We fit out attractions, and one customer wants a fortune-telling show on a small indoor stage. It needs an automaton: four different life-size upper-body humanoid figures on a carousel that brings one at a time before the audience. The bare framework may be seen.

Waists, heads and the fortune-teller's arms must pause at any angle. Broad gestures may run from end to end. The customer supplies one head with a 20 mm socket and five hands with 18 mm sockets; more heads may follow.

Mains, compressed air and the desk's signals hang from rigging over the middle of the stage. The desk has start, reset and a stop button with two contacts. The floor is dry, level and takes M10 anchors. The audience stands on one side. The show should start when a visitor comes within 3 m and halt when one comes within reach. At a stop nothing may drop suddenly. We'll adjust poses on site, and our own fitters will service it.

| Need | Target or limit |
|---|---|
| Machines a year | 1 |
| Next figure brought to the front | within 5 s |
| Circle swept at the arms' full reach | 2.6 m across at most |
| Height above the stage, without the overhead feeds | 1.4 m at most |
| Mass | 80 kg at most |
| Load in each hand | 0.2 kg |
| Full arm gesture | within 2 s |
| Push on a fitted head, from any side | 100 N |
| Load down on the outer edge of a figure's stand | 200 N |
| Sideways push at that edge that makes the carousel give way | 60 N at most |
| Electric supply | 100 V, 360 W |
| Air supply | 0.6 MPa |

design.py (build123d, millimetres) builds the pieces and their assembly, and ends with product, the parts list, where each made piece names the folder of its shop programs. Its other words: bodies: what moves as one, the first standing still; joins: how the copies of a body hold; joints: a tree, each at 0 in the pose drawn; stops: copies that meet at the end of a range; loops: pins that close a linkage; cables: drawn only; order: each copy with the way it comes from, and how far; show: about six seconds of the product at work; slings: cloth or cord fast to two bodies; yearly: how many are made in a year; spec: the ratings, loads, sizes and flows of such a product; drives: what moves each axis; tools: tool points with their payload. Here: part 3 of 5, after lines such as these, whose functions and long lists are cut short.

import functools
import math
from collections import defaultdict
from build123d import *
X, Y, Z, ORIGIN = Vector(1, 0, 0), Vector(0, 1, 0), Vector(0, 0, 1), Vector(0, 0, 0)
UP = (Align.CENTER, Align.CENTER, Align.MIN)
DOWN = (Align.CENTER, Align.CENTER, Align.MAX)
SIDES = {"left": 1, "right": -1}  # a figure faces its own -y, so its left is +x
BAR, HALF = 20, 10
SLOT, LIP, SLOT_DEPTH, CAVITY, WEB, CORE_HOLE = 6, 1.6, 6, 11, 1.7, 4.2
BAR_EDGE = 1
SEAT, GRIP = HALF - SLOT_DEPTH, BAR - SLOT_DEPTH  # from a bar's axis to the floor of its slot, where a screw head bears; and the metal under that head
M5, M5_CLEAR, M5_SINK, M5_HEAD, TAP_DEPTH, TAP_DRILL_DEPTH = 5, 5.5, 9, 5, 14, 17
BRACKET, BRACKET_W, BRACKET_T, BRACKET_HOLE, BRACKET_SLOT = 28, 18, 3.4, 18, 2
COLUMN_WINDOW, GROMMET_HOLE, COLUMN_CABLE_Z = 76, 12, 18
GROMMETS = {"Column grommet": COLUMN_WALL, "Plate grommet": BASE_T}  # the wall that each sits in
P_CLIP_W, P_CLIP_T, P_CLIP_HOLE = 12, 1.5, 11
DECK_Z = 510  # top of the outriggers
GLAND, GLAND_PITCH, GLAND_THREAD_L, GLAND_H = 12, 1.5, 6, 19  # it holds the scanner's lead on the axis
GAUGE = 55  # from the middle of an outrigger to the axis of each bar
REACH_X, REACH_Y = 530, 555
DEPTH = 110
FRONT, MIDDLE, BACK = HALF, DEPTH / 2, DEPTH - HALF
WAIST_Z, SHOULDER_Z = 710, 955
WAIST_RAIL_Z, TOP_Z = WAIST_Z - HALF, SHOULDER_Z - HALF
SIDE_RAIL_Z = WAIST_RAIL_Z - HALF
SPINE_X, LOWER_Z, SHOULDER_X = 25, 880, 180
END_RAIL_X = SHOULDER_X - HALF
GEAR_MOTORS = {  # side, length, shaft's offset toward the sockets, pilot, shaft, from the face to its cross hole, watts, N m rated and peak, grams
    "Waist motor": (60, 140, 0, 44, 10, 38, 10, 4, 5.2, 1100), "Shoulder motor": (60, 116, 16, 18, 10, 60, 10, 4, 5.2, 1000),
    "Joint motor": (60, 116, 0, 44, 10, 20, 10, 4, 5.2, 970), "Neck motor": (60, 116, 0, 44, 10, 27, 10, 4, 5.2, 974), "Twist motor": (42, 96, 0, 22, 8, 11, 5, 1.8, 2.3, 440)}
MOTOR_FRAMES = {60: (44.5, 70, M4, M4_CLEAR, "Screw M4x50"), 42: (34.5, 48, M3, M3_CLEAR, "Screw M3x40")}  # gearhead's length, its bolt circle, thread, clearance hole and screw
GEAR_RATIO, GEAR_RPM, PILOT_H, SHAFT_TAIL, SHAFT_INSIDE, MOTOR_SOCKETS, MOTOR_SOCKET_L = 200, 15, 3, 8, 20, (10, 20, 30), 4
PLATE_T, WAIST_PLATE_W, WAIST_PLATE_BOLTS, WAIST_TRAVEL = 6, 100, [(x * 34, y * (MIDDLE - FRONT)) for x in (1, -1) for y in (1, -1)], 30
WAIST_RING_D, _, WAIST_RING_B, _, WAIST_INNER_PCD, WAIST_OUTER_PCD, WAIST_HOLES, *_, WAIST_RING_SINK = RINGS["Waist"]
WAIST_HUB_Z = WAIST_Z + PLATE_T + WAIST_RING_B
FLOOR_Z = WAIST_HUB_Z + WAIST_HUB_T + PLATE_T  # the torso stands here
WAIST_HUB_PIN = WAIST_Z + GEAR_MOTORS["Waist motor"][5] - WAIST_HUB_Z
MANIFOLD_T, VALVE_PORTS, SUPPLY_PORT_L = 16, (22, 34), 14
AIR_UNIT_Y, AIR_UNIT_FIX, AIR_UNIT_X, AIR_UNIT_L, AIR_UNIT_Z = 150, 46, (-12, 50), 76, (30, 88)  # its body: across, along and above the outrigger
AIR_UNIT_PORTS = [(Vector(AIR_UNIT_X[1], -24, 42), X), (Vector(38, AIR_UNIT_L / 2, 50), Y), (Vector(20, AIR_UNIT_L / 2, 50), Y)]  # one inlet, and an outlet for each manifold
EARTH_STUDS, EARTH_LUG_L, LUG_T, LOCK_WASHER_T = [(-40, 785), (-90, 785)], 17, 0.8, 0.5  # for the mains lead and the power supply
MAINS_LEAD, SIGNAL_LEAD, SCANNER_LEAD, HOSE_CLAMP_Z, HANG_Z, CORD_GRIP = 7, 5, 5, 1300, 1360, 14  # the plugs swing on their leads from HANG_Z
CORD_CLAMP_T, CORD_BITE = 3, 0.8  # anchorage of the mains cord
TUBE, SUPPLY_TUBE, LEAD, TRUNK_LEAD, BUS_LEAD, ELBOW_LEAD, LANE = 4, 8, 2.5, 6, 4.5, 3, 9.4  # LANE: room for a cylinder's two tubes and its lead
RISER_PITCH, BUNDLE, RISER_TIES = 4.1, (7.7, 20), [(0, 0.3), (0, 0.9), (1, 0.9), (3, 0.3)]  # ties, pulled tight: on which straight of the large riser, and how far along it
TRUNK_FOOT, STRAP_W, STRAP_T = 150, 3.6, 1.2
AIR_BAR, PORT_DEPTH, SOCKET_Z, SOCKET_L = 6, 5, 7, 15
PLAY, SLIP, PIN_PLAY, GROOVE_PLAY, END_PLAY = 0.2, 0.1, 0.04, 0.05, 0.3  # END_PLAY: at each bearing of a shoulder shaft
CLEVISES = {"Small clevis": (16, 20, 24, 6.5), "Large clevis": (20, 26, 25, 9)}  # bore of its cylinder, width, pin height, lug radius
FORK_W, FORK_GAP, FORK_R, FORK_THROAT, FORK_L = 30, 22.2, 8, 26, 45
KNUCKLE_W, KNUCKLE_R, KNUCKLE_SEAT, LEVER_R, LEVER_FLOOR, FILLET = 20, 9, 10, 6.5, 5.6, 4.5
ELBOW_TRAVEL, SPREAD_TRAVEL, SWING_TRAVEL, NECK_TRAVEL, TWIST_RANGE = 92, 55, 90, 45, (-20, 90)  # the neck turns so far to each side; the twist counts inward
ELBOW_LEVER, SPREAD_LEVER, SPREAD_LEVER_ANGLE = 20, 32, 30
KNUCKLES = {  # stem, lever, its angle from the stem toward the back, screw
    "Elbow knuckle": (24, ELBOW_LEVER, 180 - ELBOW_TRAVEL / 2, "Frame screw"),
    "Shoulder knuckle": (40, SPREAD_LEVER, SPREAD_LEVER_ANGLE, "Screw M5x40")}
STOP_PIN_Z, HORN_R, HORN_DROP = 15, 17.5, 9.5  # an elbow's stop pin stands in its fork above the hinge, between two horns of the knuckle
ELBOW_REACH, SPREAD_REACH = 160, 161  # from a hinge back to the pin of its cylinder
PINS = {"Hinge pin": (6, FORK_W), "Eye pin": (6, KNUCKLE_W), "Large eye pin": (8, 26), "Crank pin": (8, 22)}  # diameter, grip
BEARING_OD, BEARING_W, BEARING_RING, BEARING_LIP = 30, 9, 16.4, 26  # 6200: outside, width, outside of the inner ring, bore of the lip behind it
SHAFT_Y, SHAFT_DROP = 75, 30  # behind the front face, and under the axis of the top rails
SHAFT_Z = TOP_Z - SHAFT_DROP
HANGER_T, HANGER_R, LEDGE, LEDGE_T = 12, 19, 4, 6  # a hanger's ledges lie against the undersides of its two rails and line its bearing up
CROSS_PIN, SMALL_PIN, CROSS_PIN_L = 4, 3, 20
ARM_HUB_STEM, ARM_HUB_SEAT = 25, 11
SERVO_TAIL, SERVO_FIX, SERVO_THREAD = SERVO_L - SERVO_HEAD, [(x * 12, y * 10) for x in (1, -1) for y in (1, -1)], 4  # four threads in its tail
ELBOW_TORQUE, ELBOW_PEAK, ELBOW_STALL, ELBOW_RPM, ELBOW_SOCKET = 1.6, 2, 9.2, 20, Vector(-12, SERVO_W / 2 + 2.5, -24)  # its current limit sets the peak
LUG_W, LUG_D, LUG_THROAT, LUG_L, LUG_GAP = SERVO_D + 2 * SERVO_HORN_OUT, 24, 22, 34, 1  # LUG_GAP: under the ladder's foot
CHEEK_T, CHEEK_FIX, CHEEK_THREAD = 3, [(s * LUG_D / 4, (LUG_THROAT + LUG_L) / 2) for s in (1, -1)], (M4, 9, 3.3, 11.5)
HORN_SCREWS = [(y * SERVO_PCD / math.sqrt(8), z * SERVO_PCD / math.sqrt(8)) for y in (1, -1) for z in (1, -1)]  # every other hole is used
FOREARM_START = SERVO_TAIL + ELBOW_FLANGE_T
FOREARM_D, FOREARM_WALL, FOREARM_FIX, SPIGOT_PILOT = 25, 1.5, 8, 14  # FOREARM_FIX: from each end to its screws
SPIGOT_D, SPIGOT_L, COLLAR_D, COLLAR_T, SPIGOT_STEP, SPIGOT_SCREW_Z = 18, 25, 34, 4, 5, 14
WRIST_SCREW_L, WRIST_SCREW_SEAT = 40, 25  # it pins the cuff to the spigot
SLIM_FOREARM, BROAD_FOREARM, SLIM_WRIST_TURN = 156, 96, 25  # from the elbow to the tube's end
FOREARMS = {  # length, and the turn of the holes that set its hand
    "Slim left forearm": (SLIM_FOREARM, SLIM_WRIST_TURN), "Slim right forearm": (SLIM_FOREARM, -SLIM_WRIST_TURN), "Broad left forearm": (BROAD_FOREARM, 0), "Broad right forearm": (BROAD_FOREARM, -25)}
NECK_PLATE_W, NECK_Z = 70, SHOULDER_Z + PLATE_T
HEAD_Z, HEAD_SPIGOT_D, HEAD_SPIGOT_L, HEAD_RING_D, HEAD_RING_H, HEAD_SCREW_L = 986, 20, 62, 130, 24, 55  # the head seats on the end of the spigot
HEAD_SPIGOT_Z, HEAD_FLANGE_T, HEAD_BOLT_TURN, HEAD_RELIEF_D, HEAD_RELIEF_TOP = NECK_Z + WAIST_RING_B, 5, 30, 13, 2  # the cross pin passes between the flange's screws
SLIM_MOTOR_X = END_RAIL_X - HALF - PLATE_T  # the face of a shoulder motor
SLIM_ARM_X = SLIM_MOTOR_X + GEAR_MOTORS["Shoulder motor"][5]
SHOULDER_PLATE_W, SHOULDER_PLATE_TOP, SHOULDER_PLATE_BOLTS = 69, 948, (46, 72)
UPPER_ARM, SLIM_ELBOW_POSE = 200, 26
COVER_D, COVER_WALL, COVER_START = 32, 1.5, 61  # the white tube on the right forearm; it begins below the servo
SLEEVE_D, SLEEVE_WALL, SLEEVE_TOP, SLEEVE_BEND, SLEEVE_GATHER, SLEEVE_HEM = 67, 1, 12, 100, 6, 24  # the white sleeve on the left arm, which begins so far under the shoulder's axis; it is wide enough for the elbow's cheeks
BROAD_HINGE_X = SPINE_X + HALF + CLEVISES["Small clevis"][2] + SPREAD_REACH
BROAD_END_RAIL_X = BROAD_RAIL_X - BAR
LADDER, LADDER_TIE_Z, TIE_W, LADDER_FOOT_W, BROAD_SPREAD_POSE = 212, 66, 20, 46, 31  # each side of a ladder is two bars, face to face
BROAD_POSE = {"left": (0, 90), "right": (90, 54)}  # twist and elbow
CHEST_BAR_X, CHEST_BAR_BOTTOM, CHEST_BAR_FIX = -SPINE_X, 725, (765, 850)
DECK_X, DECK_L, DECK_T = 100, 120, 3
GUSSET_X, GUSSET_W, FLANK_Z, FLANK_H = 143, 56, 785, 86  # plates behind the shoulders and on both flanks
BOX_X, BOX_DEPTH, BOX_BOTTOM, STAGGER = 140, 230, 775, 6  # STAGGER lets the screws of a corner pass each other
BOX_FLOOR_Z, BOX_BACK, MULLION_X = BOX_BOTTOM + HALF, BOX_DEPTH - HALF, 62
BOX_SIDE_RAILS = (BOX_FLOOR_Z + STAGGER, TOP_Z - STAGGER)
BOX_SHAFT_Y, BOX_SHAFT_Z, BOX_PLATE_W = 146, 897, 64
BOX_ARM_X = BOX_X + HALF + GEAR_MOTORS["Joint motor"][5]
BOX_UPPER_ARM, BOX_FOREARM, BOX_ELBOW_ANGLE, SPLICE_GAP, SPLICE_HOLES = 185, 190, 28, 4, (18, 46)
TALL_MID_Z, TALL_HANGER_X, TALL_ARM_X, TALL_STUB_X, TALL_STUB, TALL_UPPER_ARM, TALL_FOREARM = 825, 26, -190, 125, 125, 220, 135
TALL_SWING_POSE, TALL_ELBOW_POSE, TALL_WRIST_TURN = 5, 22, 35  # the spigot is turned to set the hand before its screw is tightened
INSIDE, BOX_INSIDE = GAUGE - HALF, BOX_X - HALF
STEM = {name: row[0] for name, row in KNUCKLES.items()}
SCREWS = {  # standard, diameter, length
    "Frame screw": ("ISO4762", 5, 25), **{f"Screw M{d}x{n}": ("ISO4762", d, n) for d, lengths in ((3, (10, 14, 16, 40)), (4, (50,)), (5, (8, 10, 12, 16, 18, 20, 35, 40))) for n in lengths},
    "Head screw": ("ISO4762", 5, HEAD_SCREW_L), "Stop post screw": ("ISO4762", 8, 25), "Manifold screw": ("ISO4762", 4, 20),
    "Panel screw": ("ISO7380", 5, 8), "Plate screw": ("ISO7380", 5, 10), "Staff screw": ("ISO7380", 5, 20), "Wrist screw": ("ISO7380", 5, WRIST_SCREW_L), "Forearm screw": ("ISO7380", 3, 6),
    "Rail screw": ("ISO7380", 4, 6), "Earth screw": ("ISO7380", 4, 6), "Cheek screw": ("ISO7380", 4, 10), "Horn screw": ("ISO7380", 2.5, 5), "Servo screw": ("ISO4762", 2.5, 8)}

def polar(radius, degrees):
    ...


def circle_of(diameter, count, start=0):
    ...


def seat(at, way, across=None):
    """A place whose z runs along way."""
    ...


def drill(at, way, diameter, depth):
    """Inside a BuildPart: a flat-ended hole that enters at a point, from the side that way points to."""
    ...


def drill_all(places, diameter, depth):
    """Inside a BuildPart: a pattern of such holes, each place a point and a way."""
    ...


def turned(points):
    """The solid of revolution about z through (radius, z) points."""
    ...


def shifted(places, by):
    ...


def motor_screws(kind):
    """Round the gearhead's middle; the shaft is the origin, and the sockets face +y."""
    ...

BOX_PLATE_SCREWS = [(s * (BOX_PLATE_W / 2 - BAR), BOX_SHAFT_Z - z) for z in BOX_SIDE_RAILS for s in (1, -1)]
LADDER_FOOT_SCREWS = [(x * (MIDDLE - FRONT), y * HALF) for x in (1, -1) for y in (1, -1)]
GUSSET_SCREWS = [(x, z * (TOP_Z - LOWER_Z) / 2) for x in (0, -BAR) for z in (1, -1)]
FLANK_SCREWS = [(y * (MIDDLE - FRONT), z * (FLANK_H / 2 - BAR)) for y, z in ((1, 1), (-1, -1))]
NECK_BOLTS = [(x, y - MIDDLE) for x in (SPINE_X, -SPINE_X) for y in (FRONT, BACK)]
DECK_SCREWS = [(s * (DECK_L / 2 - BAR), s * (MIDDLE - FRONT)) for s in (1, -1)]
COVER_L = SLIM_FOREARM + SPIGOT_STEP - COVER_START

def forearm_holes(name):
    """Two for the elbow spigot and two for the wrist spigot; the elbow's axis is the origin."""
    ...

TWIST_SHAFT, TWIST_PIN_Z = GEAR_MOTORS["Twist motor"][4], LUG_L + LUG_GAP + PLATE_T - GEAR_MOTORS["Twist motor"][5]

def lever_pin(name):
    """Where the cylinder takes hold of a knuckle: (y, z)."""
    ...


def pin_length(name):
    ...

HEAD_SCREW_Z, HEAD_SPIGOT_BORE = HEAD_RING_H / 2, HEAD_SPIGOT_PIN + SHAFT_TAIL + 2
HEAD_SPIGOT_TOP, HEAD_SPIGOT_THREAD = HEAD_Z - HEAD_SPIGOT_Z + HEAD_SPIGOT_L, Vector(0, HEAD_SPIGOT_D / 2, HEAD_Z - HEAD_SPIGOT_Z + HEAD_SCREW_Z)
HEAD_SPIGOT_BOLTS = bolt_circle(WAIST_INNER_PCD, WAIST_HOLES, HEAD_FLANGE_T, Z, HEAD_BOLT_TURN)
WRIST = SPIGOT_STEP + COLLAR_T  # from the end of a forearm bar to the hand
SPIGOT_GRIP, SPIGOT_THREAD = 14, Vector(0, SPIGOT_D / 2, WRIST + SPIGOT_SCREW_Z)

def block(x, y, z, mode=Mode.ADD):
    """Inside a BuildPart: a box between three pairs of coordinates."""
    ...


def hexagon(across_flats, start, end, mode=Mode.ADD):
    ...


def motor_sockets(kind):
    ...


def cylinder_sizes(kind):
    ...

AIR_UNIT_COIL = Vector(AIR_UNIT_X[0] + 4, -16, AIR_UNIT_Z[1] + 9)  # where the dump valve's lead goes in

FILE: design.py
def make_air_unit():
    """Filter-regulator and soft-start dump valve in one block, on a foot; z is up and the air passes toward +y."""
    (left, right), (low, high), half = AIR_UNIT_X, AIR_UNIT_Z, AIR_UNIT_L / 2
    with BuildPart() as unit:
        block(AIR_UNIT_X, (-half, half), AIR_UNIT_Z)
        chamfer(unit.edges(), 3)
        block((-HALF, HALF), (-AIR_UNIT_FIX - 8, AIR_UNIT_FIX + 8), (0, BRACKET_T))
        block((-HALF + 2, HALF), (6 - half, half - 6), (0, low))
        block((AIR_UNIT_COIL.X, right - 8), (4 - half, 2), (high, high + 18))  # the dump valve's coil
        with Locations(((left + right) / 2, half / 2, high)):
            Cylinder(13, 12, align=UP)  # knob
        with Locations((right - 20, 0, low)):
            Cylinder(15, 26, align=DOWN)  # bowl
        block((right, right + 4), (0, 28), (high - 36, high - 8))  # flush gauge
        with Locations([seat(at, way) for at, way in AIR_UNIT_PORTS]):
            Cylinder(7, SUPPLY_PORT_L, align=UP)  # 8 mm push-in fittings
        for side in (1, -1):
            drill(Y * side * AIR_UNIT_FIX, -Z, M5_CLEAR, BRACKET_T)
    return unit.part


def lead_entry(lead):
    return [(0, -CORD_GRIP), (lead / 2, -CORD_GRIP), (lead / 2, 0)]


def make_mains_plug():
    """Each of the three hangs from its lead, which enters at the origin."""
    return turned([*lead_entry(MAINS_LEAD), (7, 0), (12, -14), (13, -16), (13, -52), (10, -52), (10, -60), (0, -60)])


def make_signal_plug():
    return turned([*lead_entry(SIGNAL_LEAD), (6, 0), (11, -12), (11, -38), (13, -39), (13, -54), (9, -54), (9, -60), (0, -60)])


def make_air_coupling():
    with BuildPart() as coupling:
        add(turned([*lead_entry(SUPPLY_TUBE), (7, 0), (7, -30), (6, -30), (6, -38), (4.5, -40), (4.5, -43), (6, -45), (6, -48), (4, -50), (4, -56), (0, -56)]))
        hexagon(17, -30, -18)
        drill(ORIGIN, Z, 5, 56)
    return coupling.part


def make_cable_tie(layers):
    """Closed round a bar, whose axis is y, and the lines that lie on it."""
    high = BAR + layers * LANE
    with BuildPart() as tie:
        with BuildSketch(Plane.XZ):
            with Locations((0, high / 2 - HALF)):
                RectangleRounded(BAR + 2 * STRAP_T, high + 2 * STRAP_T, BAR_EDGE + STRAP_T)
                RectangleRounded(BAR, high, BAR_EDGE, mode=Mode.SUBTRACT)
        extrude(amount=STRAP_W / 2, both=True)
        block((-3, 3), (-3, 3), (high - HALF, high - HALF + 5))  # head
    return tie.part


def make_bundle_tie():
    """Closed round the large riser, which runs along z."""
    with BuildPart() as tie:
        with BuildSketch():
            RectangleRounded(*(size + 2 * STRAP_T for size in BUNDLE), TUBE / 2 + STRAP_T)
            RectangleRounded(*BUNDLE, TUBE / 2, mode=Mode.SUBTRACT)
        extrude(amount=STRAP_W / 2, both=True)
        block((BUNDLE[0] / 2, BUNDLE[0] / 2 + 5), (-3, 3), (-3, 3))  # head
    return tie.part


def make_grommet(name):
    r, wall = GROMMET_HOLE / 2, GROMMETS[name]
    return turned([(r / 2, 2), (r + 2, 2), (r + 2, 0), (r, 0), (r, -wall), (r + 0.6, -wall), (r - 0.5, -wall - 2), (r / 2, -wall - 2)])


def clamped_height(lead):
    return lead / 2 + P_CLIP_T


def make_p_clip(lead):
    """Its screw is the z axis; the lead runs along y through the loop, which lies toward +x."""
    with BuildPart() as clip:
        with BuildSketch(Plane.XZ):
            with Locations((-P_CLIP_W / 2, 0)):
                Rectangle(P_CLIP_HOLE + P_CLIP_W / 2, 2 * P_CLIP_T, align=Align.MIN)
            with Locations((P_CLIP_HOLE, clamped_height(lead))):
                Circle(clamped_height(lead))
                Circle(lead / 2, mode=Mode.SUBTRACT)
        extrude(amount=P_CLIP_W / 2, both=True)
        drill(ORIGIN, -Z, M5_CLEAR, 2 * P_CLIP_T)
    return clip.part


def make_cord_clamp():
    """A saddle with a screw at each side; the cord runs along y, and two ribs bite into its sheath."""
    with BuildPart() as clamp:
        with BuildSketch():
            SlotCenterToCenter(2 * P_CLIP_HOLE, P_CLIP_W)
        extrude(amount=CORD_CLAMP_T)
        Box(MAINS_LEAD + 5, P_CLIP_W, MAINS_LEAD + CORD_CLAMP_T, align=UP)
        Box(MAINS_LEAD, P_CLIP_W, MAINS_LEAD, align=UP, mode=Mode.SUBTRACT)
        with Locations([(0, s * P_CLIP_W / 4, MAINS_LEAD) for s in (1, -1)]):
            Box(MAINS_LEAD, 1.5, CORD_BITE, align=DOWN)
        drill_all([(X * s * P_CLIP_HOLE, -Z) for s in (1, -1)], M5_CLEAR, CORD_CLAMP_T)
    return clamp.part


def make_cable_gland():
    """Tightened on the scanner's lead; it seats on z = 0."""
    r = SCANNER_LEAD / 2
    with BuildPart() as gland:
        add(turned([(r, -GLAND_THREAD_L), (GLAND / 2, -GLAND_THREAD_L), (GLAND / 2, 0), (5.8, 0), (5.8, 12), (7, 12), (6.5, GLAND_H - 3), (4, GLAND_H), (r, GLAND_H)]))
        for start, end in ((0, 4.6), (5.6, 12)):
            hexagon(14, start, end)
        drill(Z * GLAND_H, Z, SCANNER_LEAD, GLAND_H)
    return gland.part


def make_earth_lock_washer():
    return turned([(2.15, 0), (4, 0), (4, LOCK_WASHER_T), (2.15, LOCK_WASHER_T)])


def make_earth_lug():
    with BuildPart() as lug:
        Cylinder(4, LUG_T, align=UP)
        block((0, 8), (-2, 2), (0, LUG_T))
        with Locations(seat((7, 0, 2.2), X)):
            Cylinder(2.5, EARTH_LUG_L - 7, align=UP)
        drill(ORIGIN, -Z, 4.3, LUG_T)
    return lug.part

# ======== Bought parts: mannequin head, hands and sleeve

def smooth(rows, at):
    """The row at a height, on curves that pass through the given rows and never overshoot them."""
    k = min(max(i for i, row in enumerate(rows) if row[0] <= at + 1e-9), len(rows) - 2)
    rates = [[(v - u) / (b[0] - a[0]) for u, v in zip(a, b)] for a, b in zip(rows, rows[1:])]
    slopes = [rates[0], *([2 * p * q / (p + q) if p * q > 0 else 0 for p, q in zip(a, b)] for a, b in zip(rates, rates[1:])), rates[-1]]
    h = rows[k + 1][0] - rows[k][0]
    t = (at - rows[k][0]) / h
    return [(1 + 2 * t) * (1 - t) ** 2 * a + t * (1 - t) ** 2 * h * p + t * t * (3 - 2 * t) * b + t * t * (t - 1) * h * q for a, b, p, q in zip(rows[k], rows[k + 1], slopes[k], slopes[k + 1])]


def closed_curve(points):
    return Wire([Edge.make_spline([Vector(p) for p in points], periodic=True, parameters=list(range(len(points) + 1)))])


FACE_ROWS = [  # height above the ring, half width, front, back, how much it narrows toward the front
    (0, 52, -52, 52, 0), (25, 50, -50, 52, 0), (50, 49, -50, 52, 0), (58, 50, -60, 52, 0.2), (64, 52, -82, 53, 0.45), (74, 55, -91, 54, 0.45), (95, 62, -90, 58, 0.32), (120, 68, -89, 70, 0.2),
    (150, 71, -87, 84, 0.08), (180, 72, -88, 92, 0.05), (210, 68, -81, 90, 0.03), (238, 54, -60, 74, 0), (254, 33, -34, 48, 0), (260, 12, -8, 20, 0)]
FEATURES = [  # across, height, half width, reach down, reach up, relief
    (0, 130, 8, 6, 22, 17), (11, 127, 6, 5, 7, 6), (30, 164, 15, 10, 9, -8), (30, 162, 10, 5, 5, 6), (30, 180, 18, 5, 6, 2), (42, 136, 18, 16, 14, 2.5),  # nose, nostril, eye socket, eye, brow, cheek
    (0, 109, 14, 4, 6, 5), (0, 98, 12, 5, 4, 5), (0, 103, 16, 2.5, 2.5, -3), (0, 88, 12, 4, 4, -2)]  # upper lip, lower lip, mouth, hollow over the chin
HAIR_ROWS = [(52, 44, -10, 66, 0), (85, 68, -34, 88, 0), (120, 84, -68, 108, 0), (160, 93, -92, 122, 0.05), (195, 95, -98, 126, 0.08), (235, 84, -86, 112, 0.05), (262, 60, -58, 82, 0), (275, 32, -28, 48, 0), (280, 10, -4, 18, 0)]
HAIRLINE = [(-140, 40), (24, 40), (16, 90), (8, 112), (4, 138), (-8, 136), (-18, 112), (-26, 134), (-33, 124), (-40, 158), (-48, 152), (-56, 178), (-140, 178)]  # (y, z) seen from the side
FRINGE = [(-62, 170), (-52, 194), (-47, 180), (-36, 204), (-31, 184), (-19, 208), (-14, 182), (-3, 206), (4, 181), (13, 202), (20, 180), (30, 199), (37, 180), (46, 194), (58, 170)]  # (x, z) seen from the front


def head_section(rows, z, features=(), strands=0):
    _, width, front, back, taper = smooth(rows, z)
    points, count = [], 72
    for k in range(count):
        turn = 2 * math.pi * k / count
        turn += 0.62 * math.sin(turn) if features else 0  # the points lie closer on the face
        across, along = math.sin(turn), math.cos(turn)
        swell = 1 + strands * (k % 2) * min(1, width / 60)
        x, y = width * swell * across * (1 + taper * min(along, 0)), (front + back) / 2 + (back - front) / 2 * swell * along
        if along < 0:
            y -= sum(relief * math.exp(-((abs(x) - at) / half) ** 2 - ((z - high) / (up if z > high else down)) ** 2) for at, high, half, down, up, relief in features)
        points.append((x, y, z))
    return closed_curve(points)


@functools.cache
def head_form():
    return Solid.make_loft([head_section(FACE_ROWS, z, FEATURES) for z in (*range(0, 52, 7), *range(53, 188, 4), *range(190, 254, 7), 257, 260)])


def make_head():
    """It stands on its ring, and looks along -y."""
    with BuildPart() as head:
        add(head_form())
        drill(ORIGIN, -Z, HEAD_SPIGOT_D, HEAD_SPIGOT_L - HEAD_RING_H)
    return head.part


def make_hair():
    with BuildPart() as hair:
        add(Solid.make_loft([head_section(HAIR_ROWS, z, strands=0.022) for z in (*range(52, 260, 12), 265, 272, 277, 280)]))
        extrude(Plane.YZ * Face(Wire.make_polygon(HAIRLINE)), amount=HEAD_RING_D, both=True, mode=Mode.SUBTRACT)
        extrude(Plane.XZ * Face(Wire.make_polygon(FRINGE)), amount=HEAD_RING_D, dir=-Y, mode=Mode.SUBTRACT)
        add(head_form(), mode=Mode.SUBTRACT)
    return hair.part


def make_head_ring():
    r, bore = HEAD_RING_D / 2, HEAD_SPIGOT_D / 2
    with BuildPart() as ring:
        add(turned([(bore, 0), (r, 0), (r, 6), (r - 7, HEAD_RING_H - 2), (r - 9, HEAD_RING_H), (bore, HEAD_RING_H)]))
        drill((0, r, HEAD_SCREW_Z), Y, M5_CLEAR, r)
        drill((0, r, HEAD_SCREW_Z), Y, HALF, r - HEAD_SCREW_L + 4)
    return ring.part


def limb_form(rows, count):
    """A smooth solid down -z through rows (depth, x, y, half thickness, half width)."""
    depths = [rows[0][0] + (rows[-1][0] - rows[0][0]) * math.sin(math.pi / 2 * k / count) for k in range(count + 1)]
    sections = [smooth(rows, depth) for depth in depths]
    return Solid.make_loft([closed_curve([(x + a * math.sin(t * math.pi / 6), y + b * math.cos(t * math.pi / 6), -z) for t in range(12)]) for z, x, y, a, b in sections])


HANDS = {"Slim": (72, 1.5, 0.95, 1, 10), "Broad": (24, -2, 1.05, 0.9, 20)}  # from the cuff to the wrist, degrees between the fingers, fullness, length of the fingers, their curl
FINGERS = [(-27, 88, 9), (-9, 97, 9.3), (9, 90, 8.8), (26, 70, 7.8)]  # place across the knuckles, length, radius
PALM, CUFF_R, FOLDED, FOLDED_CURL = 92, 25, 0.75, 30  # a folded finger: its share of the length, and its curl


def hand(kind, side, points=False):
    """It hangs from its cuff, thumb to the front and palm toward the body; one that points has three fingers folded."""
    wrist, fan, full, reach, open_curl = HANDS[kind]
    root = wrist + PALM
    with BuildPart() as part:
        add(limb_form([(0, 0, 0, CUFF_R, CUFF_R + 3), (wrist, 0, 0, 18 * full, 24 * full), (wrist + 35, side, -2, 17 * full, 36 * full), (root - 15, 2 * side, 0, 14 * full, 42 * full),
                       (root, 2 * side, 0, 11, 39 * full), (root + 7, 2 * side, 0, 4, 30)], 12))
        for k, (y, length, r) in enumerate(FINGERS):
            share, curl = (FOLDED, FOLDED_CURL) if points and k else (1, open_curl)
            lean, length = math.tan(math.radians((k - 1.4) * fan)), length * reach * share
            rows = [(-26, 2, 0.6 * r), (0, 2, r), (0.45 * length, 2 - 0.25 * curl, 0.93 * r), (length - 9, -0.8 * curl, 0.76 * r), (length - 2, -0.96 * curl, 0.52 * r), (length, -curl, 0.15 * r)]
            add(limb_form([(root + z, x * side, y * full + lean * max(z, -8), a, a * 0.9 * full) for z, x, a in rows], 10))
        rows = [(8, 0, -8, 8), (32, -6, -22, 15), (62, -14, -36 - fan, 12), (92, -20, -44 - 1.5 * fan, 10), (112, -22, -47 - 2 * fan, 7.5), (118, -22, -48 - 2 * fan, 2)]
        add(limb_form([(wrist + z * (1 + reach) / 2, x * side, y, a, a * 1.05) for z, x, y, a in rows], 10))
        drill(ORIGIN, Z, SPIGOT_D, SPIGOT_L + 2)
        drill((0, WRIST_SCREW_SEAT, -SPIGOT_SCREW_Z), Y, M5_CLEAR, WRIST_SCREW_L + 1)
        drill((0, WRIST_SCREW_SEAT, -SPIGOT_SCREW_Z), -Y, HALF, CUFF_R)  # seat for the head
    return part.part


def make_slim_left_hand():
    return hand("Slim", 1)


def make_slim_right_hand():
    return hand("Slim", -1)


def make_broad_left_hand():
    return hand("Broad", 1, points=True)


def make_broad_right_hand():
    return hand("Broad", -1)


def sleeve_form(inset):
    """The sleeve's room, less so much all round: from the shoulder, round the bent elbow, to the cuff."""
    elbow_at, start, end = (0, -UPPER_ARM), SLEEVE_TOP + inset, SLIM_FOREARM + SPIGOT_STEP - inset
    with BuildPart() as form:
        with BuildLine(Plane.YZ) as path:
            FilletPolyline((0, -start), elbow_at, *shifted([polar(end, -90 - SLIM_ELBOW_POSE)], elbow_at), radius=SLEEVE_BEND)
        with BuildSketch(Plane.XY.offset(-start)):
            Circle(SLEEVE_D / 2 - inset)
        sweep(path=path.line)
        fillet(form.faces().filter_by(GeomType.PLANE).edges(), SLEEVE_GATHER - inset)
    return form.part


def make_sleeve():
    """As it sits on the arm, whose shoulder is the origin. It is gathered at both ends: the upper hem lies round the arm and its lead, the lower one round the wrist spigot."""
    down, step_d = Vector(0, *polar(1, -90 - SLIM_ELBOW_POSE)), COVER_D - 2 * COVER_WALL
    cuff = down * (SLIM_FOREARM + SPIGOT_STEP) - Z * UPPER_ARM
    with BuildPart() as sleeve:
        add(sleeve_form(0))
        add(sleeve_form(SLEEVE_WALL), mode=Mode.SUBTRACT)
        for cloth, mode in ((SLEEVE_WALL, Mode.ADD), (0, Mode.SUBTRACT)):
            block((-HALF - cloth, HALF + cloth), (-HALF - cloth, BAR - 2 + cloth), (-SLEEVE_TOP, -SLEEVE_TOP - SLEEVE_HEM), mode)
            with Locations(Plane(cuff, z_dir=down)):
                Cylinder(step_d / 2 + cloth, SPIGOT_STEP, align=DOWN, mode=mode)
    return sleeve.part


# ======== Layout: where each copy stands, what it moves with, and the order of assembly

PLACES, BODIES = defaultdict(list), defaultdict(list)
JOINS, JOINTS, LOOPS, STOPS, SLINGS, DRIVES, TOOLS, ORDER, AIR, SOCKETS = [], [], [], [], [], [], [], [], {}, {}


def listed(vector):
    return [round(v, 9) + 0 for v in vector]


class Bench:
    """A frame to work in, the body that copies go on, and the steps that they are added to."""

    def __init__(self, frame, body, steps):
        self.frame, self.body, self.steps = frame, body, steps

    def at(self, place=Location(), body=None):
        return Bench(self.frame * place, body or self.body, self.steps)

    def aside(self, place=Location(), body=None):
        return Bench(self.frame * place, body or self.body, [])

    def point(self, *at):
        return listed((self.frame * Pos(Vector(*at))).position)

    def way(self, direction):
        return listed(Vector(self.point(direction * 1000)).sub(Vector(self.point(ORIGIN))).normalized())

    def copy(self, piece, place=Location()):
        PLACES[piece].append(self.frame * place)
        BODIES[self.body].append(name := f"{piece}-{len(PLACES[piece])}")
        return name

    def step(self, copies, way, travel):
        self.steps.append({"put": copies, "from": self.way(way), "travel": travel} if self.steps else {"put": copies})

    def detour(self, *moves):
        """The last step's way in has corners: these are its moves, from its place outward."""
        self.steps[-1] = {"put": self.steps[-1]["put"], "path": [listed(Vector(self.way(move.normalized())) * move.length) for move in moves]}

    def turn_first(self, at, axis, angle):
        self.steps[-1]["turn"] = {"at": self.point(at), "axis": self.way(axis), "angle": angle}

    def put(self, piece, place=Location(), way=Z, travel=60):
        self.step([name := self.copy(piece, place)], way, travel)
        return name

    def take(self, other, name, way, travel):
        """Fits what was built aside."""
        ORDER.append({"group": name, "steps": other.steps})
        self.step(["@" + name], way, travel)

    def bar(self, piece, start, along, heads=None, way=Z, travel=60):
        """A frame bar from the middle of its first end; heads is the way that its +x face looks."""
        return self.put(piece, seat(start, along, heads or (Y if abs(along.X) > 0.5 else X)), way, travel)

    def screws(self, piece, places, way, travel=None):
        self.step([self.copy(piece, seat(at, way)) for at in places], way, travel or SCREWS[piece][2] + SLOT_DEPTH + 2)

    def bolts(self, places, way, piece="Frame screw", travel=None):
        """Screws through a bar, given by points on its axis."""
        self.screws(piece, [Vector(at) + way * SEAT for at in places], way, travel)

    def nuts(self, places, way, along):
        """Hammer nuts, given by points on a bar's face."""
        for at in places:
            self.put("Slot nut", seat(Vector(at) - way * LIP, way, along), way, SLOT_DEPTH)
            self.turn_first(at, way, 90)

    def bracket(self, corner, first, second, out=-Y):
        """Its legs run from the corner along first and second, each on a slot nut; it is reached from out."""
        holes = [(Vector(corner) + a * BRACKET_HOLE, b, a) for a, b in ((first, second), (second, first))]
        for at, way, along in holes:
            self.nuts([at], way, along)
        self.put("Corner bracket", seat(corner, second, first), out, 30)
        for at, way, _ in holes:
            self.screws("Screw M5x8", [at + way * BRACKET_T], way)
            self.detour(way * BRACKET, out * BRACKET)

    def tie(self, piece, place, bar=None):
        """A cable tie round lines and a bar, or round lines alone."""
        self.steps.append({"put": [name := self.copy(piece, place)], "in_place": "tied"})
        if bar:
            JOINS.append([name, bar, "tie"])

    def p_clip(self, lead, at, way, loop):
        """A clamp on a lead, by its screw's place on a face; its loop lies toward loop."""
        self.put(f"P-clip {lead}", seat(at, way, loop), way, 20)
        self.screws("Panel screw", [Vector(at) + way * 2 * P_CLIP_T], way)

    def clip(self, shaft_d, at, axis, way):
        """An E-clip in the groove that begins at a point and runs along axis; it is pushed on from way."""
        return self.put(f"Clip {shaft_d}", seat(Vector(at), axis, -way), way, 12)

    def pin(self, piece, middle, head, clip_way):
        diameter, grip = PINS[piece]
        name = self.put(piece, seat(Vector(middle) + head * grip / 2, -head), head, pin_length(piece) + 1)
        self.clip(diameter, Vector(middle) - head * (grip / 2 + PLAY), -head, clip_way)
        return name

    def cross_pin(self, at, way, *through, piece="Spring pin"):
        name = self.put(piece, seat(at + way * CROSS_PIN_L / 2, way), way, CROSS_PIN_L + 5)
        JOINS.extend([name, other, "press"] for other in through)

    def bearing(self, at, way, housing, turning):
        """It stands on at and is pressed in from way; its inner ring goes with the turning body."""
        outer, inner = self.copy("Bearing outer ring", seat(at, way)), self.at(body=turning).copy("Bearing inner ring", seat(at, way))
        self.step([outer, inner], way, 30)
        JOINS.append([outer, housing, "press"])

    def hinge(self, moves, at, axis, span):
        JOINTS.append({"name": moves, "type": "hinge", "on": self.body, "moves": moves, "at": self.point(at), "axis": self.way(axis), "range": span})


def gear_drive(joint, parts, rated, peak, rpm, brake=True):
    DRIVES.append({"joint": joint, "by": parts, "rated": rated, "peak": peak, "speed": 6 * rpm, "brake": brake})


def gear_motor(face, kind, joint, way, span, turn=0):
    """A gear motor, screwed to the plate that begins at the bench's z = 0. Its shaft, which is returned, goes with the joint that it drives."""
    side, length, *_, rated, peak, _ = GEAR_MOTORS[kind]
    gearhead, *_, screw = MOTOR_FRAMES[side]
    parts = [face.copy(kind + " case"), face.at(body=joint).copy(kind + " shaft", Rot(0, 0, turn))]
    face.step(parts, -Z, 80)
    face.screws(screw, [(x, y, -gearhead) for x, y in motor_screws(kind)], -Z, length)
    face.hinge(joint, ORIGIN, way, span)
    gear_drive(joint, parts, rated, peak, GEAR_RPM)
    SOCKETS[joint] = (face, motor_sockets(kind))
    return parts[1]


def air_drive(bench, joint, kind, pivot, pin_at, ports, leads, speed, clevis_way, twin=""):
    """A cylinder of a joint that is already listed, from its clevis, which faces clevis_way, to the pin on the moving link.
    Its ports face along its pins, and the tube sockets are turned toward leads. Twin cylinders add their torques."""
    c, hinge, name = cylinder_sizes(kind), next(j for j in JOINTS if j["name"] == joint), f"{joint} {twin}".strip()
    pivot, pin_at = Vector(pivot), Vector(pin_at)
    along = (pin_at - pivot).normalized()
    barrel = bench.aside(seat(pivot, along, ports), name + " cylinder")
    centre, rear, axis = Vector(hinge["at"]), Vector(barrel.point(ORIGIN)), Vector(barrel.way(X))
    low, high = hinge["range"]  # an elbow ends on its stop pin with stroke to spare; the other joints end on the cylinder's bumpers, up to 2.5 degrees beyond this nominal range
    arms = [(Vector(bench.point(pin_at)) - centre).rotate(Axis(ORIGIN, hinge["axis"]), low + (high - low) * k / 10) for k in range(11)]
    lines = [centre + arm - rear for arm in arms]
    closed = max(c["closed"], (lines[0].length + lines[-1].length - c["stroke"]) / 2)  # the rod end is set so that the stroke lies amid the joint's range
    out = (pin_at - pivot).length - closed
    piston = barrel.at(Pos(0, 0, out), name + " rod")
    parts = [barrel.copy(kind + " barrel"), piston.copy(kind + " rod")]
    barrel.step(parts, Z, 0)
    piston.put(c["size"] + " lock nut", Pos(0, 0, closed - c["end"] - c["nut"]), Z, c["thread"] + 2)
    piston.put(c["size"] + " rod end", Pos(0, 0, closed), Z, c["thread"])
    side = Y * math.copysign(1, along.cross(ports).dot(leads))
    for z in c["ports"]:
        barrel.put(c["size"] + " flow control", seat((c["cap"] / 2, 0, z), X, side), X, 10)
    fixed, base = Bench(bench.frame, bench.body, barrel.steps), pivot - clevis_way * CLEVISES[c["size"] + " clevis"][2]
    fixed.put(c["size"] + " clevis", seat(base, clevis_way, ports), -clevis_way, 30)
    fixed.pin("Eye pin" if c["bore"] == 16 else "Large eye pin", pivot, ports, clevis_way.cross(ports))
    bench.take(barrel, barrel.body, clevis_way, 150)
    bench.bolts([base - clevis_way * HALF], -clevis_way)
    leans = [math.degrees(math.asin(Vector(barrel.way(Z)).cross(line.normalized()).dot(axis))) for line in lines]
    JOINTS.append({"name": barrel.body, "type": "hinge", "on": bench.body, "moves": barrel.body, "at": listed(rear), "axis": listed(axis), "range": [round(min(leans) - 0.1, 1), round(max(leans) + 0.1, 1)]})
    JOINTS.append({"name": piston.body, "type": "slide", "on": barrel.body, "moves": piston.body, "at": barrel.point(ORIGIN), "axis": barrel.way(Z), "range": [round(-out, 2), round(c["stroke"] - out, 2)]})
    LOOPS.append({"between": [piston.body, joint], "at": bench.point(pin_at), "axis": bench.way(ports)})
    arm = min(abs(arm.cross(line.normalized()).dot(axis)) for arm, line in zip(arms, lines)) / 1000
    lifts_out = lines[-1].length > lines[0].length
    torque = math.floor(AIR_BAR / 10 * math.pi / 4 * (c["bore"] ** 2 - (0 if lifts_out else c["rod"]) ** 2) * arm * 10) / 10
    if drive := next((d for d in DRIVES if d["joint"] == joint), None):
        drive |= {"rated": drive["rated"] + torque, "peak": drive["peak"] + torque}
    else:
        DRIVES.append({"joint": joint, "by": parts, "rated": torque, "peak": torque, "speed": speed, "brake": False})
    AIR[name] = (barrel, c, side)


def knuckle_on(limb, name):
    """A knuckle screwed to the bar that is already there, and its two bushes."""
    piece = limb.put(name, Location(), Z, 30)
    limb.screws(KNUCKLES[name][3], [-Z * KNUCKLE_SEAT], Z)
    for side in (X, -X):
        JOINS.append([limb.put("Flanged bush", seat(side * KNUCKLE_W / 2, side), side, 8), piece, "press"])
    return piece


def fork_on(bench, name, throat=FORK_THROAT, screw="Frame screw"):
    """A fork or lug screwed to the end of a bar."""
    bench.put(name, Location(), -Z, 30)
    bench.screws(screw, [Z * (throat + M5_HEAD)], -Z)


def hand_on(wrist, piece):
    """The bench's origin is the end of the forearm, whose spigot is already there."""
    name = wrist.put(piece, Pos(0, 0, -WRIST), -Z, SPIGOT_L + 10)
    wrist.screws("Wrist screw", [(0, WRIST_SCREW_SEAT, -WRIST - SPIGOT_SCREW_Z)], Y)
    TOOLS.append({"on": name, "at": wrist.point(0, 0, -WRIST - HANDS[piece.split()[0]][0] - PALM / 2), "payload_kg": 0.2})


def air_elbow(bench, name):
    """The tall figure's elbow at the bench's origin, on the bar that ends above it; the forearm bends toward -y."""
    bend, span = Rot(-TALL_ELBOW_POSE, 0, 0), [-TALL_ELBOW_POSE, ELBOW_TRAVEL - TALL_ELBOW_POSE]
    pin_at = (bend * Pos(0, *lever_pin("Elbow knuckle"))).position
    fork_on(bench, "Elbow fork")
    bench.hinge(name, ORIGIN, -X, span)
    air_drive(bench, name, "Joint cylinder", Y * (HALF + CLEVISES["Small clevis"][2]) + Z * ELBOW_REACH, pin_at, X, Y, 120, Y)
    forearm = bench.aside(bend, name)
    forearm.bar("Tall forearm", -Z * STEM["Elbow knuckle"], -Z)
    horns = knuckle_on(forearm, "Elbow knuckle")
    wrist = forearm.at(Pos(0, 0, -TALL_FOREARM) * Rot(0, 0, TALL_WRIST_TURN))
    wrist.put("Wrist spigot", Rot(180, 0, 0), -Z, 20)
    wrist.screws("Frame screw", [-Z * SPIGOT_GRIP], -Z)
    hand_on(wrist, "Broad right hand")
    bench.take(forearm, name, -Z, 60)
    bench.pin("Hinge pin", ORIGIN, X, -Y)
    stop = bench.pin("Hinge pin", Z * STOP_PIN_Z, X, -Y)
    STOPS.extend({"joint": name, "at": at, "between": [horns, stop]} for at in span)
    bench.at(body=name).pin("Eye pin", pin_at, X, Y)


def motor_elbow(bench, name, pose, tube, cover=False):
    """A forearm with its servo, between two cheeks on the lug above the bench's origin; it bends toward -y. Returns a bench at its wrist."""
    (length, turn), holes = FOREARMS[tube], forearm_holes(tube)
    limb, wrist = bench.aside(Rot(-pose, 0, 0), name), Pos(0, 0, -length) * Rot(0, 0, turn)
    limb.put(tube)
    spigot = limb.put("Tube spigot", wrist * Rot(180, 0, 0), -Z, SPIGOT_PILOT + 6)
    for at, way in holes[2:]:
        limb.screws("Forearm screw", [at], way)
    if cover:
        JOINS.append([limb.put("Forearm cover", Pos(0, 0, -COVER_START - COVER_L), Z, length), spigot, "glue"])
    servo = limb.aside()
    parts = [servo.copy("Elbow motor case"), bench.copy("Elbow motor shaft", seat(ORIGIN, X, Y))]
    servo.step(parts, Z, 0)
    servo.put("Elbow spigot", Pos(0, 0, -FOREARM_START), -Z, 20)
    servo.screws("Servo screw", [(x, y, -FOREARM_START) for x, y in SERVO_FIX], -Z)
    limb.take(servo, name + " servo", Z, SPIGOT_PILOT + 6)
    for at, way in holes[:2]:
        limb.screws("Forearm screw", [at], way)
    for side in (1, -1):
        face = bench.at(seat(X * side * LUG_W / 2, X * side, Y * side))
        face.put("Elbow cheek", travel=20)
        face.screws("Cheek screw", [(x, y, CHEEK_T) for x, y in CHEEK_FIX], Z)
        if side > 0:
            bench.take(limb, name, -X, 30)
        face.screws("Horn screw", [(x, y, CHEEK_T) for x, y in HORN_SCREWS], Z)
    bench.hinge(name, ORIGIN, -X, [-pose, ELBOW_TRAVEL - pose])
    gear_drive(name, parts, ELBOW_TORQUE, ELBOW_PEAK, ELBOW_RPM, brake=False)
    SOCKETS[name] = (bench, limb)
    return Bench(limb.frame * wrist, name, bench.steps)


def hanger_at(bench, side, turning):
    """A hanger with its bearing; the bench's origin is on the shaft's axis and the seat opens toward side."""
    housing = bench.put("Right hanger" if side > 0 else "Left hanger")
    bench.bearing(X * side * (HANGER_T / 2 - BEARING_W), X * side, housing, turning)
    return housing


def arm_hub_on(turning, arm, name, x, shaft_piece):
    """An arm that is built aside gets its hub, and is pinned to the shaft."""
    hub = arm.put("Arm hub", Location(), Z, 30)
    arm.screws("Frame screw", [-Z * ARM_HUB_SEAT], Z)
    turning.take(arm, name, X * math.copysign(1, x), 60)
    turning.cross_pin(X * x, -Y, hub, shaft_piece)


CORNERS, WALLS = [(x, y) for y in (FRONT, BACK) for x in (GAUGE, -GAUGE)], ((FRONT, -Y), (BACK, Y))


def four_posts(figure, kind, rails, side_levels):
    """Four posts with rails across at (height, piece), and side rails at the given heights."""
    for y, out in WALLS:
        half = figure.aside()
        for x in (GAUGE, -GAUGE):
            half.bar(f"{'Left' if (x > 0) == (y == FRONT) else 'Right'} {kind} post", (x, y, DECK_Z), Z, X * math.copysign(1, x), X * math.copysign(1, x))
            if x > 0:
                for z, piece in rails:
                    half.bar(piece, (-INSIDE, y, z), X, out, -X, 30)
            half.bolts([(x, y, z) for z, _ in rails], X * math.copysign(1, x))
        figure.take(half, f"{figure.label} {'front' if y == FRONT else 'rear'} frame", out, 60)
        if y == FRONT:
            for x, z in ((x, z) for z in side_levels for x in (GAUGE, -GAUGE)):
                figure.bar("Side rail", (x, BAR, z), Y, way=Y, travel=30)
        figure.bolts([(x, y, z) for z in side_levels for x in (GAUGE, -GAUGE)], out)


def new_figure(label, turn, reach):
    figure = Bench(Rot(0, 0, turn) * Pos(0, -reach, 0), "carousel", [])
    figure.label = label
    return figure


def pedestal(label, turn, reach):
    """Four posts with the waist's drive in them. Returns the figure, and a bench aside for its torso."""
    figure, name = new_figure(label, turn, reach), label + " waist"
    four_posts(figure, "pedestal", [(WAIST_RAIL_Z, "Cross rail")], [SIDE_RAIL_Z])
    for s in (1, -1):
        figure.bracket((s * INSIDE, FRONT, WAIST_RAIL_Z - HALF), -s * X, -Z)
    unit, top = figure.aside(Pos(0, MIDDLE, WAIST_Z)), PLATE_T + WAIST_RING_B
    turning = unit.at(body=name)
    unit.put("Waist plate")
    shaft_piece = gear_motor(unit, "Waist motor", name, Z, [-WAIST_TRAVEL, WAIST_TRAVEL])
    unit.step([unit.copy("Waist outer ring", Pos(0, 0, top) * Rot(180, 0, 0)), turning.copy("Waist inner ring", Pos(0, 0, PLATE_T))], Z, 50)
    unit.screws("Screw M3x14", [(x, y, top - WAIST_RING_SINK) for x, y in circle_of(WAIST_OUTER_PCD, WAIST_HOLES)], Z)
    figure.pinned = turning.put("Waist hub", Pos(0, 0, top), Z, 50), shaft_piece
    figure.nuts([(x, MIDDLE + y, WAIST_Z) for x, y in WAIST_PLATE_BOLTS], Z, X)
    figure.take(unit, name + " drive", Z, 160)
    figure.screws("Screw M5x10", [(x, MIDDLE + y, WAIST_Z + PLATE_T) for x, y in WAIST_PLATE_BOLTS], Z)
    return figure, figure.aside(body=name)


def torso_on(figure, torso):
    """The torso that is built aside is set on the figure by its floor, which is screwed through the hub to the ring. Returns a bench on the torso in place."""
    figure.take(torso, figure.label + " torso", Z, 60)
    placed = figure.at(body=torso.body)
    placed.screws("Screw M3x16", [(x, MIDDLE + y, FLOOR_Z) for x, y in circle_of(WAIST_INNER_PCD, WAIST_HOLES)], Z)
    placed.cross_pin(Vector(0, MIDDLE, WAIST_HUB_Z + WAIST_HUB_PIN), X, *figure.pinned)
    return placed


def spine_post(torso, post, s, y, out):
    """A post with its lower shoulder rail, on a bench aside."""
    frame = torso.aside()
    frame.bar(post, (s * SPINE_X, y, FLOOR_Z), Z, -s * X)
    frame.bar("Lower shoulder rail", (s * (SPINE_X + HALF), y, LOWER_Z), s * X, out, s * X)
    frame.bolts([(s * SPINE_X, y, LOWER_Z)], -s * X)
    frame.bracket((s * (SPINE_X + HALF), y, LOWER_Z - HALF), s * X, -Z, out)
    return frame


def post_on(torso, frame, word, y):
    torso.take(frame, f"{torso.body} {word} {'front' if y == FRONT else 'rear'} post", Z, 60)
    torso.screws("Screw M5x16", [(SIDES[word] * SPINE_X, y, FLOOR_Z - PLATE_T)], -Z)


def top_rails(frame, s, rail, end_x):
    """A shoulder's two top rails, screwed to the end piece that is already there."""
    for y, out in WALLS:
        frame.bar(rail, (s * (SPINE_X - HALF), y, TOP_Z), s * X, out, out)
        frame.bolts([(s * end_x, y, TOP_Z)], out)


def neck_bolts(figure, front, rear):
    for y, piece in ((FRONT, front), (BACK, rear)):
        figure.screws(piece, [(x, y, NECK_Z) for x in (SPINE_X, -SPINE_X)], Z)


def head_bearing(unit, name):
    """The spigot is screwed to its ring aside; the motor's shaft centres the two while the ring is screwed to the plate. Returns the spigot."""
    ring = unit.aside(Pos(0, 0, HEAD_SPIGOT_Z - SHOULDER_Z))
    turning = ring.at(body=name)
    ring.step([ring.copy("Neck outer ring", Rot(180, 0, 0)), turning.copy("Neck inner ring", Pos(0, 0, -WAIST_RING_B) * Rot(0, 0, HEAD_BOLT_TURN))], Z, 0)
    spigot = turning.put("Head spigot", Location(), Z, 20)
    turning.screws("Screw M3x16", [at for at, _ in HEAD_SPIGOT_BOLTS], Z, HEAD_SPIGOT_TOP + 20)
    unit.take(ring, name + " bearing", Z, 50)
    unit.screws("Screw M3x14", [(x, y, PLATE_T + WAIST_RING_B - WAIST_RING_SINK) for x, y in circle_of(WAIST_OUTER_PCD, WAIST_HOLES)], Z)
    return spigot


def neck(torso, label, screws=("Screw M5x35", "Screw M5x35")):
    """The motor hangs in the chest under its plate. The bearing on that plate carries the figure's head, or waits for it."""
    unit, name = torso.aside(Pos(0, MIDDLE, SHOULDER_Z)), label + " neck"
    turning = unit.at(body=name)
    unit.put("Neck motor plate")
    shaft_piece = gear_motor(unit, "Neck motor", name, Z, [-NECK_TRAVEL, NECK_TRAVEL])
    spigot = head_bearing(unit, name)
    turning.cross_pin(Z * GEAR_MOTORS["Neck motor"][5], X, spigot, shaft_piece)
    torso.take(unit, name, Z, 140)
    neck_bolts(torso, *screws)


def plate_on(bench, piece, place, holes, thickness=DECK_T, along=X):
    """A cover plate on slot nuts; holes and along, the way of the slots, are the plate's own."""
    face = bench.at(place)
    face.nuts([(x, y, 0) for x, y in holes], Z, along)
    face.put(piece)
    face.screws("Panel screw", [(x, y, thickness) for x, y in holes], Z)


def slim_figure():
    figure, torso = pedestal("slim", 0, REACH_Y)
    torso.put("Torso floor", Pos(0, MIDDLE, FLOOR_Z - PLATE_T))
    for word, s in SIDES.items():
        for y, out in WALLS:
            post_on(torso, spine_post(torso, "Spine post", s, y, out), word, y)
    torso, shafts = torso_on(figure, torso), {}
    for word, s in SIDES.items():
        name, unit, frame = f"slim {word} swing", torso.aside(), torso.aside()
        unit.bar("Motor rail", (s * END_RAIL_X, BAR, LOWER_Z), Y, s * X)
        unit.put("Shoulder plate", seat((s * (SLIM_MOTOR_X + PLATE_T / 2) + PLATE_T / 2, SHAFT_Y, SHAFT_Z), -X, Z), -s * X)
        unit.bolts([(s * END_RAIL_X, y, LOWER_Z) for y in SHOULDER_PLATE_BOLTS], s * X, "Screw M5x20")
        shafts[word] = gear_motor(unit.at(seat((s * SLIM_MOTOR_X, SHAFT_Y, SHAFT_Z), s * X, -s * Z)), "Shoulder motor", name, -s * Z, [0, SWING_TRAVEL], 90)
        torso.take(unit, name + " drive", Z, 80)
        for y, out in WALLS:
            torso.bolts([(s * END_RAIL_X, y, LOWER_Z)], out)
        hanger_at(frame.at(Pos(s * END_RAIL_X, SHAFT_Y, SHAFT_Z)), s, name)
        top_rails(frame, s, "Slim shoulder rail", END_RAIL_X)
        torso.take(frame, f"slim {word} shoulder frame", s * X, 220)
        torso.bracket((s * (SPINE_X + HALF), FRONT, TOP_Z - HALF), s * X, -Z)
    neck(torso, "slim")
    for word, s in SIDES.items():
        turning = torso.at(Pos(0, SHAFT_Y, SHAFT_Z), f"slim {word} swing")
        arm = turning.aside(Pos(s * SLIM_ARM_X, 0, 0))
        arm.bar("Slim upper arm", -Z * ARM_HUB_STEM, -Z)
        low = arm.at(Pos(0, 0, -UPPER_ARM))
        fork_on(low.at(Rot(0, 0, 90)), "Elbow lug", LUG_THROAT, "Screw M5x18")
        wrist = motor_elbow(low, f"slim {word} elbow", SLIM_ELBOW_POSE, f"Slim {word} forearm", s < 0)
        arm_hub_on(turning, arm, f"slim {word} arm", s * SLIM_ARM_X, shafts[word])
        if s > 0:
            figure.steps.append({"put": [sleeve := arm.copy("Sleeve")], "along": "Tube spigot-1"})
            JOINS.extend([sleeve, gripped, "glue"] for gripped in ("Slim upper arm-1", "Tube spigot-1"))  # each hem is stuck on with contact adhesive
            SLINGS.append([sleeve, arm.body, wrist.body])
        hand_on(Bench(wrist.frame, wrist.body, figure.steps), f"Slim {word} hand")
    head = figure.at(Pos(0, MIDDLE, HEAD_Z), "slim neck")
    head.step([head.copy("Head ring"), head.copy("Head", Pos(0, 0, HEAD_RING_H)), head.copy("Hair", Pos(0, 0, HEAD_RING_H))], Z, 100)
    head.screws("Head screw", [(0, HEAD_SCREW_L - 4, HEAD_SCREW_Z)], Y)
    return figure


def ladder_arm(ladder, word):
    """In the bench's frame y runs back from the front hinge. The twist motor stands on the ladder's foot and turns the elbow."""
    s, (twist, bend), name = SIDES[word], BROAD_POSE[word], f"broad {word} twist"
    foot = ladder.at(seat((s * HALF, MIDDLE - FRONT, -LADDER), -Z, -s * Y))
    foot.put("Ladder foot")
    shaft_piece = gear_motor(foot, "Twist motor", name, s * Z, [end - twist for end in TWIST_RANGE], s * twist)
    for y in (0, BACK - FRONT):
        ladder.bar("Inner ladder bar", (0, y, -STEM["Shoulder knuckle"]), -Z, s * X)
        knuckle_on(ladder.at(Pos(0, y, 0) * Rot(0, 0, 90 * s)), "Shoulder knuckle")
        ladder.bar("Outer ladder bar", (s * BAR, y, 0), -Z, s * X, s * X)
    foot.screws("Screw M5x16", [(x, y, PLATE_T) for x, y in LADDER_FOOT_SCREWS], Z)
    ladder.put("Ladder tie", seat((-s * HALF, MIDDLE - FRONT, -LADDER_TIE_Z), -s * X, Y), -s * X)
    ladder.bolts([(s * BAR, y, -LADDER_TIE_Z) for y in (0, BACK - FRONT)], s * X, "Screw M5x40")
    place = Pos(s * HALF, MIDDLE - FRONT, -LADDER - PLATE_T - LUG_GAP - LUG_L) * Rot(0, 0, -s * twist)
    low = ladder.aside(place, name)
    lug_piece = low.put("Twist lug", Rot(0, 0, 90))
    hand_on(motor_elbow(low, f"broad {word} elbow", bend, f"Broad {word} forearm"), f"Broad {word} hand")
    ladder.take(low, f"broad {word} forearm", -Z, 30)
    ladder.at(place, name).cross_pin(Z * TWIST_PIN_Z, Y, lug_piece, shaft_piece, piece="Small spring pin")

def broad_figure():
    figure, torso = pedestal("broad", -90, REACH_X)
    torso.put("Torso floor", Pos(0, MIDDLE, FLOOR_Z - PLATE_T))
    spread = Rot(-BROAD_SPREAD_POSE, 0, 0)
    pin_at = (spread * Pos(0, *lever_pin("Shoulder knuckle"))).position

    def hinge_place(s, y):
        """Its -y is outward, and s * x runs back."""
        return Pos(s * BROAD_HINGE_X, y, TOP_Z) * Rot(0, 0, 90 * s)

    for word, s in SIDES.items():
        name = f"broad {word} spread"
        torso.at(hinge_place(s, FRONT)).hinge(name, ORIGIN, -X, [-BROAD_SPREAD_POSE, SPREAD_TRAVEL - BROAD_SPREAD_POSE])
        if BROAD_POSE[word][0]:
            JOINTS[-1]["after"] = {f"broad {word} twist": -BROAD_POSE[word][0]}  # the forearm turns to the front before the arm comes down
        for (y, out), twin in zip(WALLS, ("front", "rear")):
            frame = spine_post(torso, "Clevis spine post", s, y, out)
            air_drive(frame.at(hinge_place(s, y)), name, "Joint cylinder", (0, SPREAD_REACH, -SPREAD_LEVER), pin_at, -out.Y * s * X, -Z, 60, -Y, twin)
            post_on(torso, frame, word, y)
        torso.bar("Side rail", (s * END_RAIL_X, BAR, LOWER_Z), Y, way=-Z)
        for y, out in WALLS:
            torso.bolts([(s * END_RAIL_X, y, LOWER_Z)], out)
    torso = torso_on(figure, torso)
    for word, s in SIDES.items():
        frame = torso.aside()
        frame.bar("Side rail", (s * BROAD_END_RAIL_X, BAR, TOP_Z), Y)
        top_rails(frame, s, "Broad shoulder rail", BROAD_END_RAIL_X)
        for y, _ in WALLS:
            fork_on(frame.at(hinge_place(s, y) * Rot(-90, 0, 0)), "Hinge fork")
        plate_on(frame, "Shoulder deck", Pos(s * DECK_X, MIDDLE, SHOULDER_Z), DECK_SCREWS)
        torso.take(frame, f"broad {word} shoulder frame", Z, 80)
        plate_on(torso, "Shoulder gusset", seat((s * GUSSET_X, DEPTH, (TOP_Z + LOWER_Z) / 2), Y, s * X), GUSSET_SCREWS)
        plate_on(torso, "Flank plate", seat((s * (SPINE_X + HALF), MIDDLE, FLANK_Z), s * X, Y), FLANK_SCREWS, along=Y)
    neck(torso, "broad")
    torso.nuts([(CHEST_BAR_X, 0, z) for z in CHEST_BAR_FIX], -Y, Z)
    torso.bar("Chest bar", (CHEST_BAR_X, -HALF, CHEST_BAR_BOTTOM), Z, -Y, -Y)
    torso.bolts([(CHEST_BAR_X, -HALF, z) for z in CHEST_BAR_FIX], -Y, "Screw M5x18")
    for word, s in SIDES.items():
        name, joint = f"broad {word} spread", torso.at(hinge_place(s, FRONT))
        ladder_arm(ladder := joint.aside(spread * Rot(0, 0, -90 * s), name), word)
        joint.take(ladder, f"broad {word} arm", -Y, 100)
        for y, out in WALLS:
            joint = torso.at(hinge_place(s, y))
            joint.pin("Hinge pin", ORIGIN, out.Y * s * X, Z)
            joint.at(body=name).pin("Eye pin", pin_at, out.Y * s * X, -Z)
    return figure


def box_figure():
    figure, box = pedestal("box", 180, REACH_Y)
    floor_z, roof_z = BOX_SIDE_RAILS
    roof = box.aside()
    for level, z, rail in ((box, floor_z, "Box middle rail"), (roof, roof_z, "Box roof rail")):
        for s in (1, -1):
            level.bar("Box side rail", (s * BOX_X, BAR, z), Y, s * X, s * X)
            if s > 0:
                level.bar(rail, (-BOX_INSIDE, BACK, z), X, Z, -X)
            level.bolts([(s * BOX_X, BACK, z)], s * X)
    walls = ((FRONT, -Y), (BOX_BACK, Y))
    for y, out in walls:
        frame, mullions = box.aside(), (MULLION_X, -MULLION_X)
        frame.bar("Box front floor rail" if y == FRONT else "Box wall rail", (-BOX_INSIDE, y, BOX_FLOOR_Z), X, Z if y == FRONT else -Z)
        for x in mullions:
            frame.bar("Mullion", (x, y, BOX_BOTTOM + BAR), Z, Y)
        frame.bolts([(x, y, BOX_FLOOR_Z) for x in mullions], -Z)
        frame.bar("Box wall rail", (-BOX_INSIDE, y, TOP_Z), X, Z)
        frame.bolts([(x, y, TOP_Z) for x in mullions], Z)
        for s in (1, -1):
            up = Z * (s * X).cross(out).Z
            frame.bar("Box post", Vector(s * BOX_X, y, (BOX_BOTTOM + SHOULDER_Z) / 2) - up * (SHOULDER_Z - BOX_BOTTOM) / 2, up, s * X, s * X)
            frame.bolts([(s * BOX_X, y, z) for z in (BOX_FLOOR_Z, TOP_Z)], s * X)
            if y == FRONT:
                frame.bracket((s * BOX_INSIDE, y, BOX_BOTTOM + BAR), -s * X, Z)
                frame.bracket((s * BOX_INSIDE, y, SHOULDER_Z - BAR), -s * X, -Z)
        box.take(frame, f"box {'front' if y == FRONT else 'rear'} wall", out, 60)
        box.bolts([(s * BOX_X, y, floor_z) for s in (1, -1)], out)
    box.take(roof, "box roof", Z, 80)
    for y, out in walls:
        box.bolts([(s * BOX_X, y, roof_z) for s in (1, -1)], out)
    for s in (1, -1):
        box.bracket((s * BOX_X, BAR, floor_z + HALF), Y, Z, s * X)
        box.bracket((s * BOX_X, BAR, roof_z - HALF), Y, -Z, s * X)
    for y, post, z in ((FRONT, "Front waist post", BOX_FLOOR_Z), (BACK, "Rear waist post", floor_z)):
        for x in (SPINE_X, -SPINE_X):
            box.bar(post, (x, y, FLOOR_Z), Z, way=-Z)
        box.bolts([(x, y, z) for x in (SPINE_X, -SPINE_X)], Z)
    box.put("Torso floor", Pos(0, MIDDLE, FLOOR_Z - PLATE_T), -Z)
    box.screws("Screw M5x16", [(x, MIDDLE + y, FLOOR_Z - PLATE_T) for x, y in NECK_BOLTS], -Z)
    box = torso_on(figure, box)
    box.nuts([(x, y, z) for y, z in ((FRONT, SHOULDER_Z), (BACK, roof_z + HALF)) for x in (SPINE_X, -SPINE_X)], Z, X)
    box.put("Neck packer", Pos(0, BACK, roof_z + HALF))
    neck(box, "box", ("Screw M5x10", "Screw M5x16"))
    for word, s in SIDES.items():
        name, face = f"box {word} swing", box.at(seat((s * (BOX_X + HALF), BOX_SHAFT_Y, BOX_SHAFT_Z), s * X, -s * Y))
        unit = face.aside()
        unit.put("Box plate")
        shaft_piece = gear_motor(unit, "Joint motor", name, -s * Z, [0, SWING_TRAVEL])
        face.nuts([(x, y, 0) for x, y in BOX_PLATE_SCREWS], Z, X)
        face.take(unit, name + " drive", Z, 130)
        face.screws("Plate screw", [(x, y, PLATE_T) for x, y in BOX_PLATE_SCREWS], Z)
        turning = box.at(Pos(0, BOX_SHAFT_Y, BOX_SHAFT_Z), name)
        arm = turning.aside(Pos(s * BOX_ARM_X, 0, 0))
        bend, out = -Z * BOX_UPPER_ARM, Vector(s * math.sin(math.radians(BOX_ELBOW_ANGLE)), 0, -math.cos(math.radians(BOX_ELBOW_ANGLE)))
        arm.put("Elbow splice", seat(bend + Y * (HALF + (PLATE_T if s > 0 else 0)), -s * Y, s * X))
        arm.bar("Box upper arm", -Z * ARM_HUB_STEM, -Z, -Y, -Y)
        arm.bar("Box forearm", bend + out * SPLICE_GAP, out, -Y, -Y)
        arm.bolts([bend + way * r for way in (Z, out) for r in SPLICE_HOLES], -Y, "Screw M5x20")
        arm_hub_on(turning, arm, f"box {word} arm", s * BOX_ARM_X, shaft_piece)
    return figure
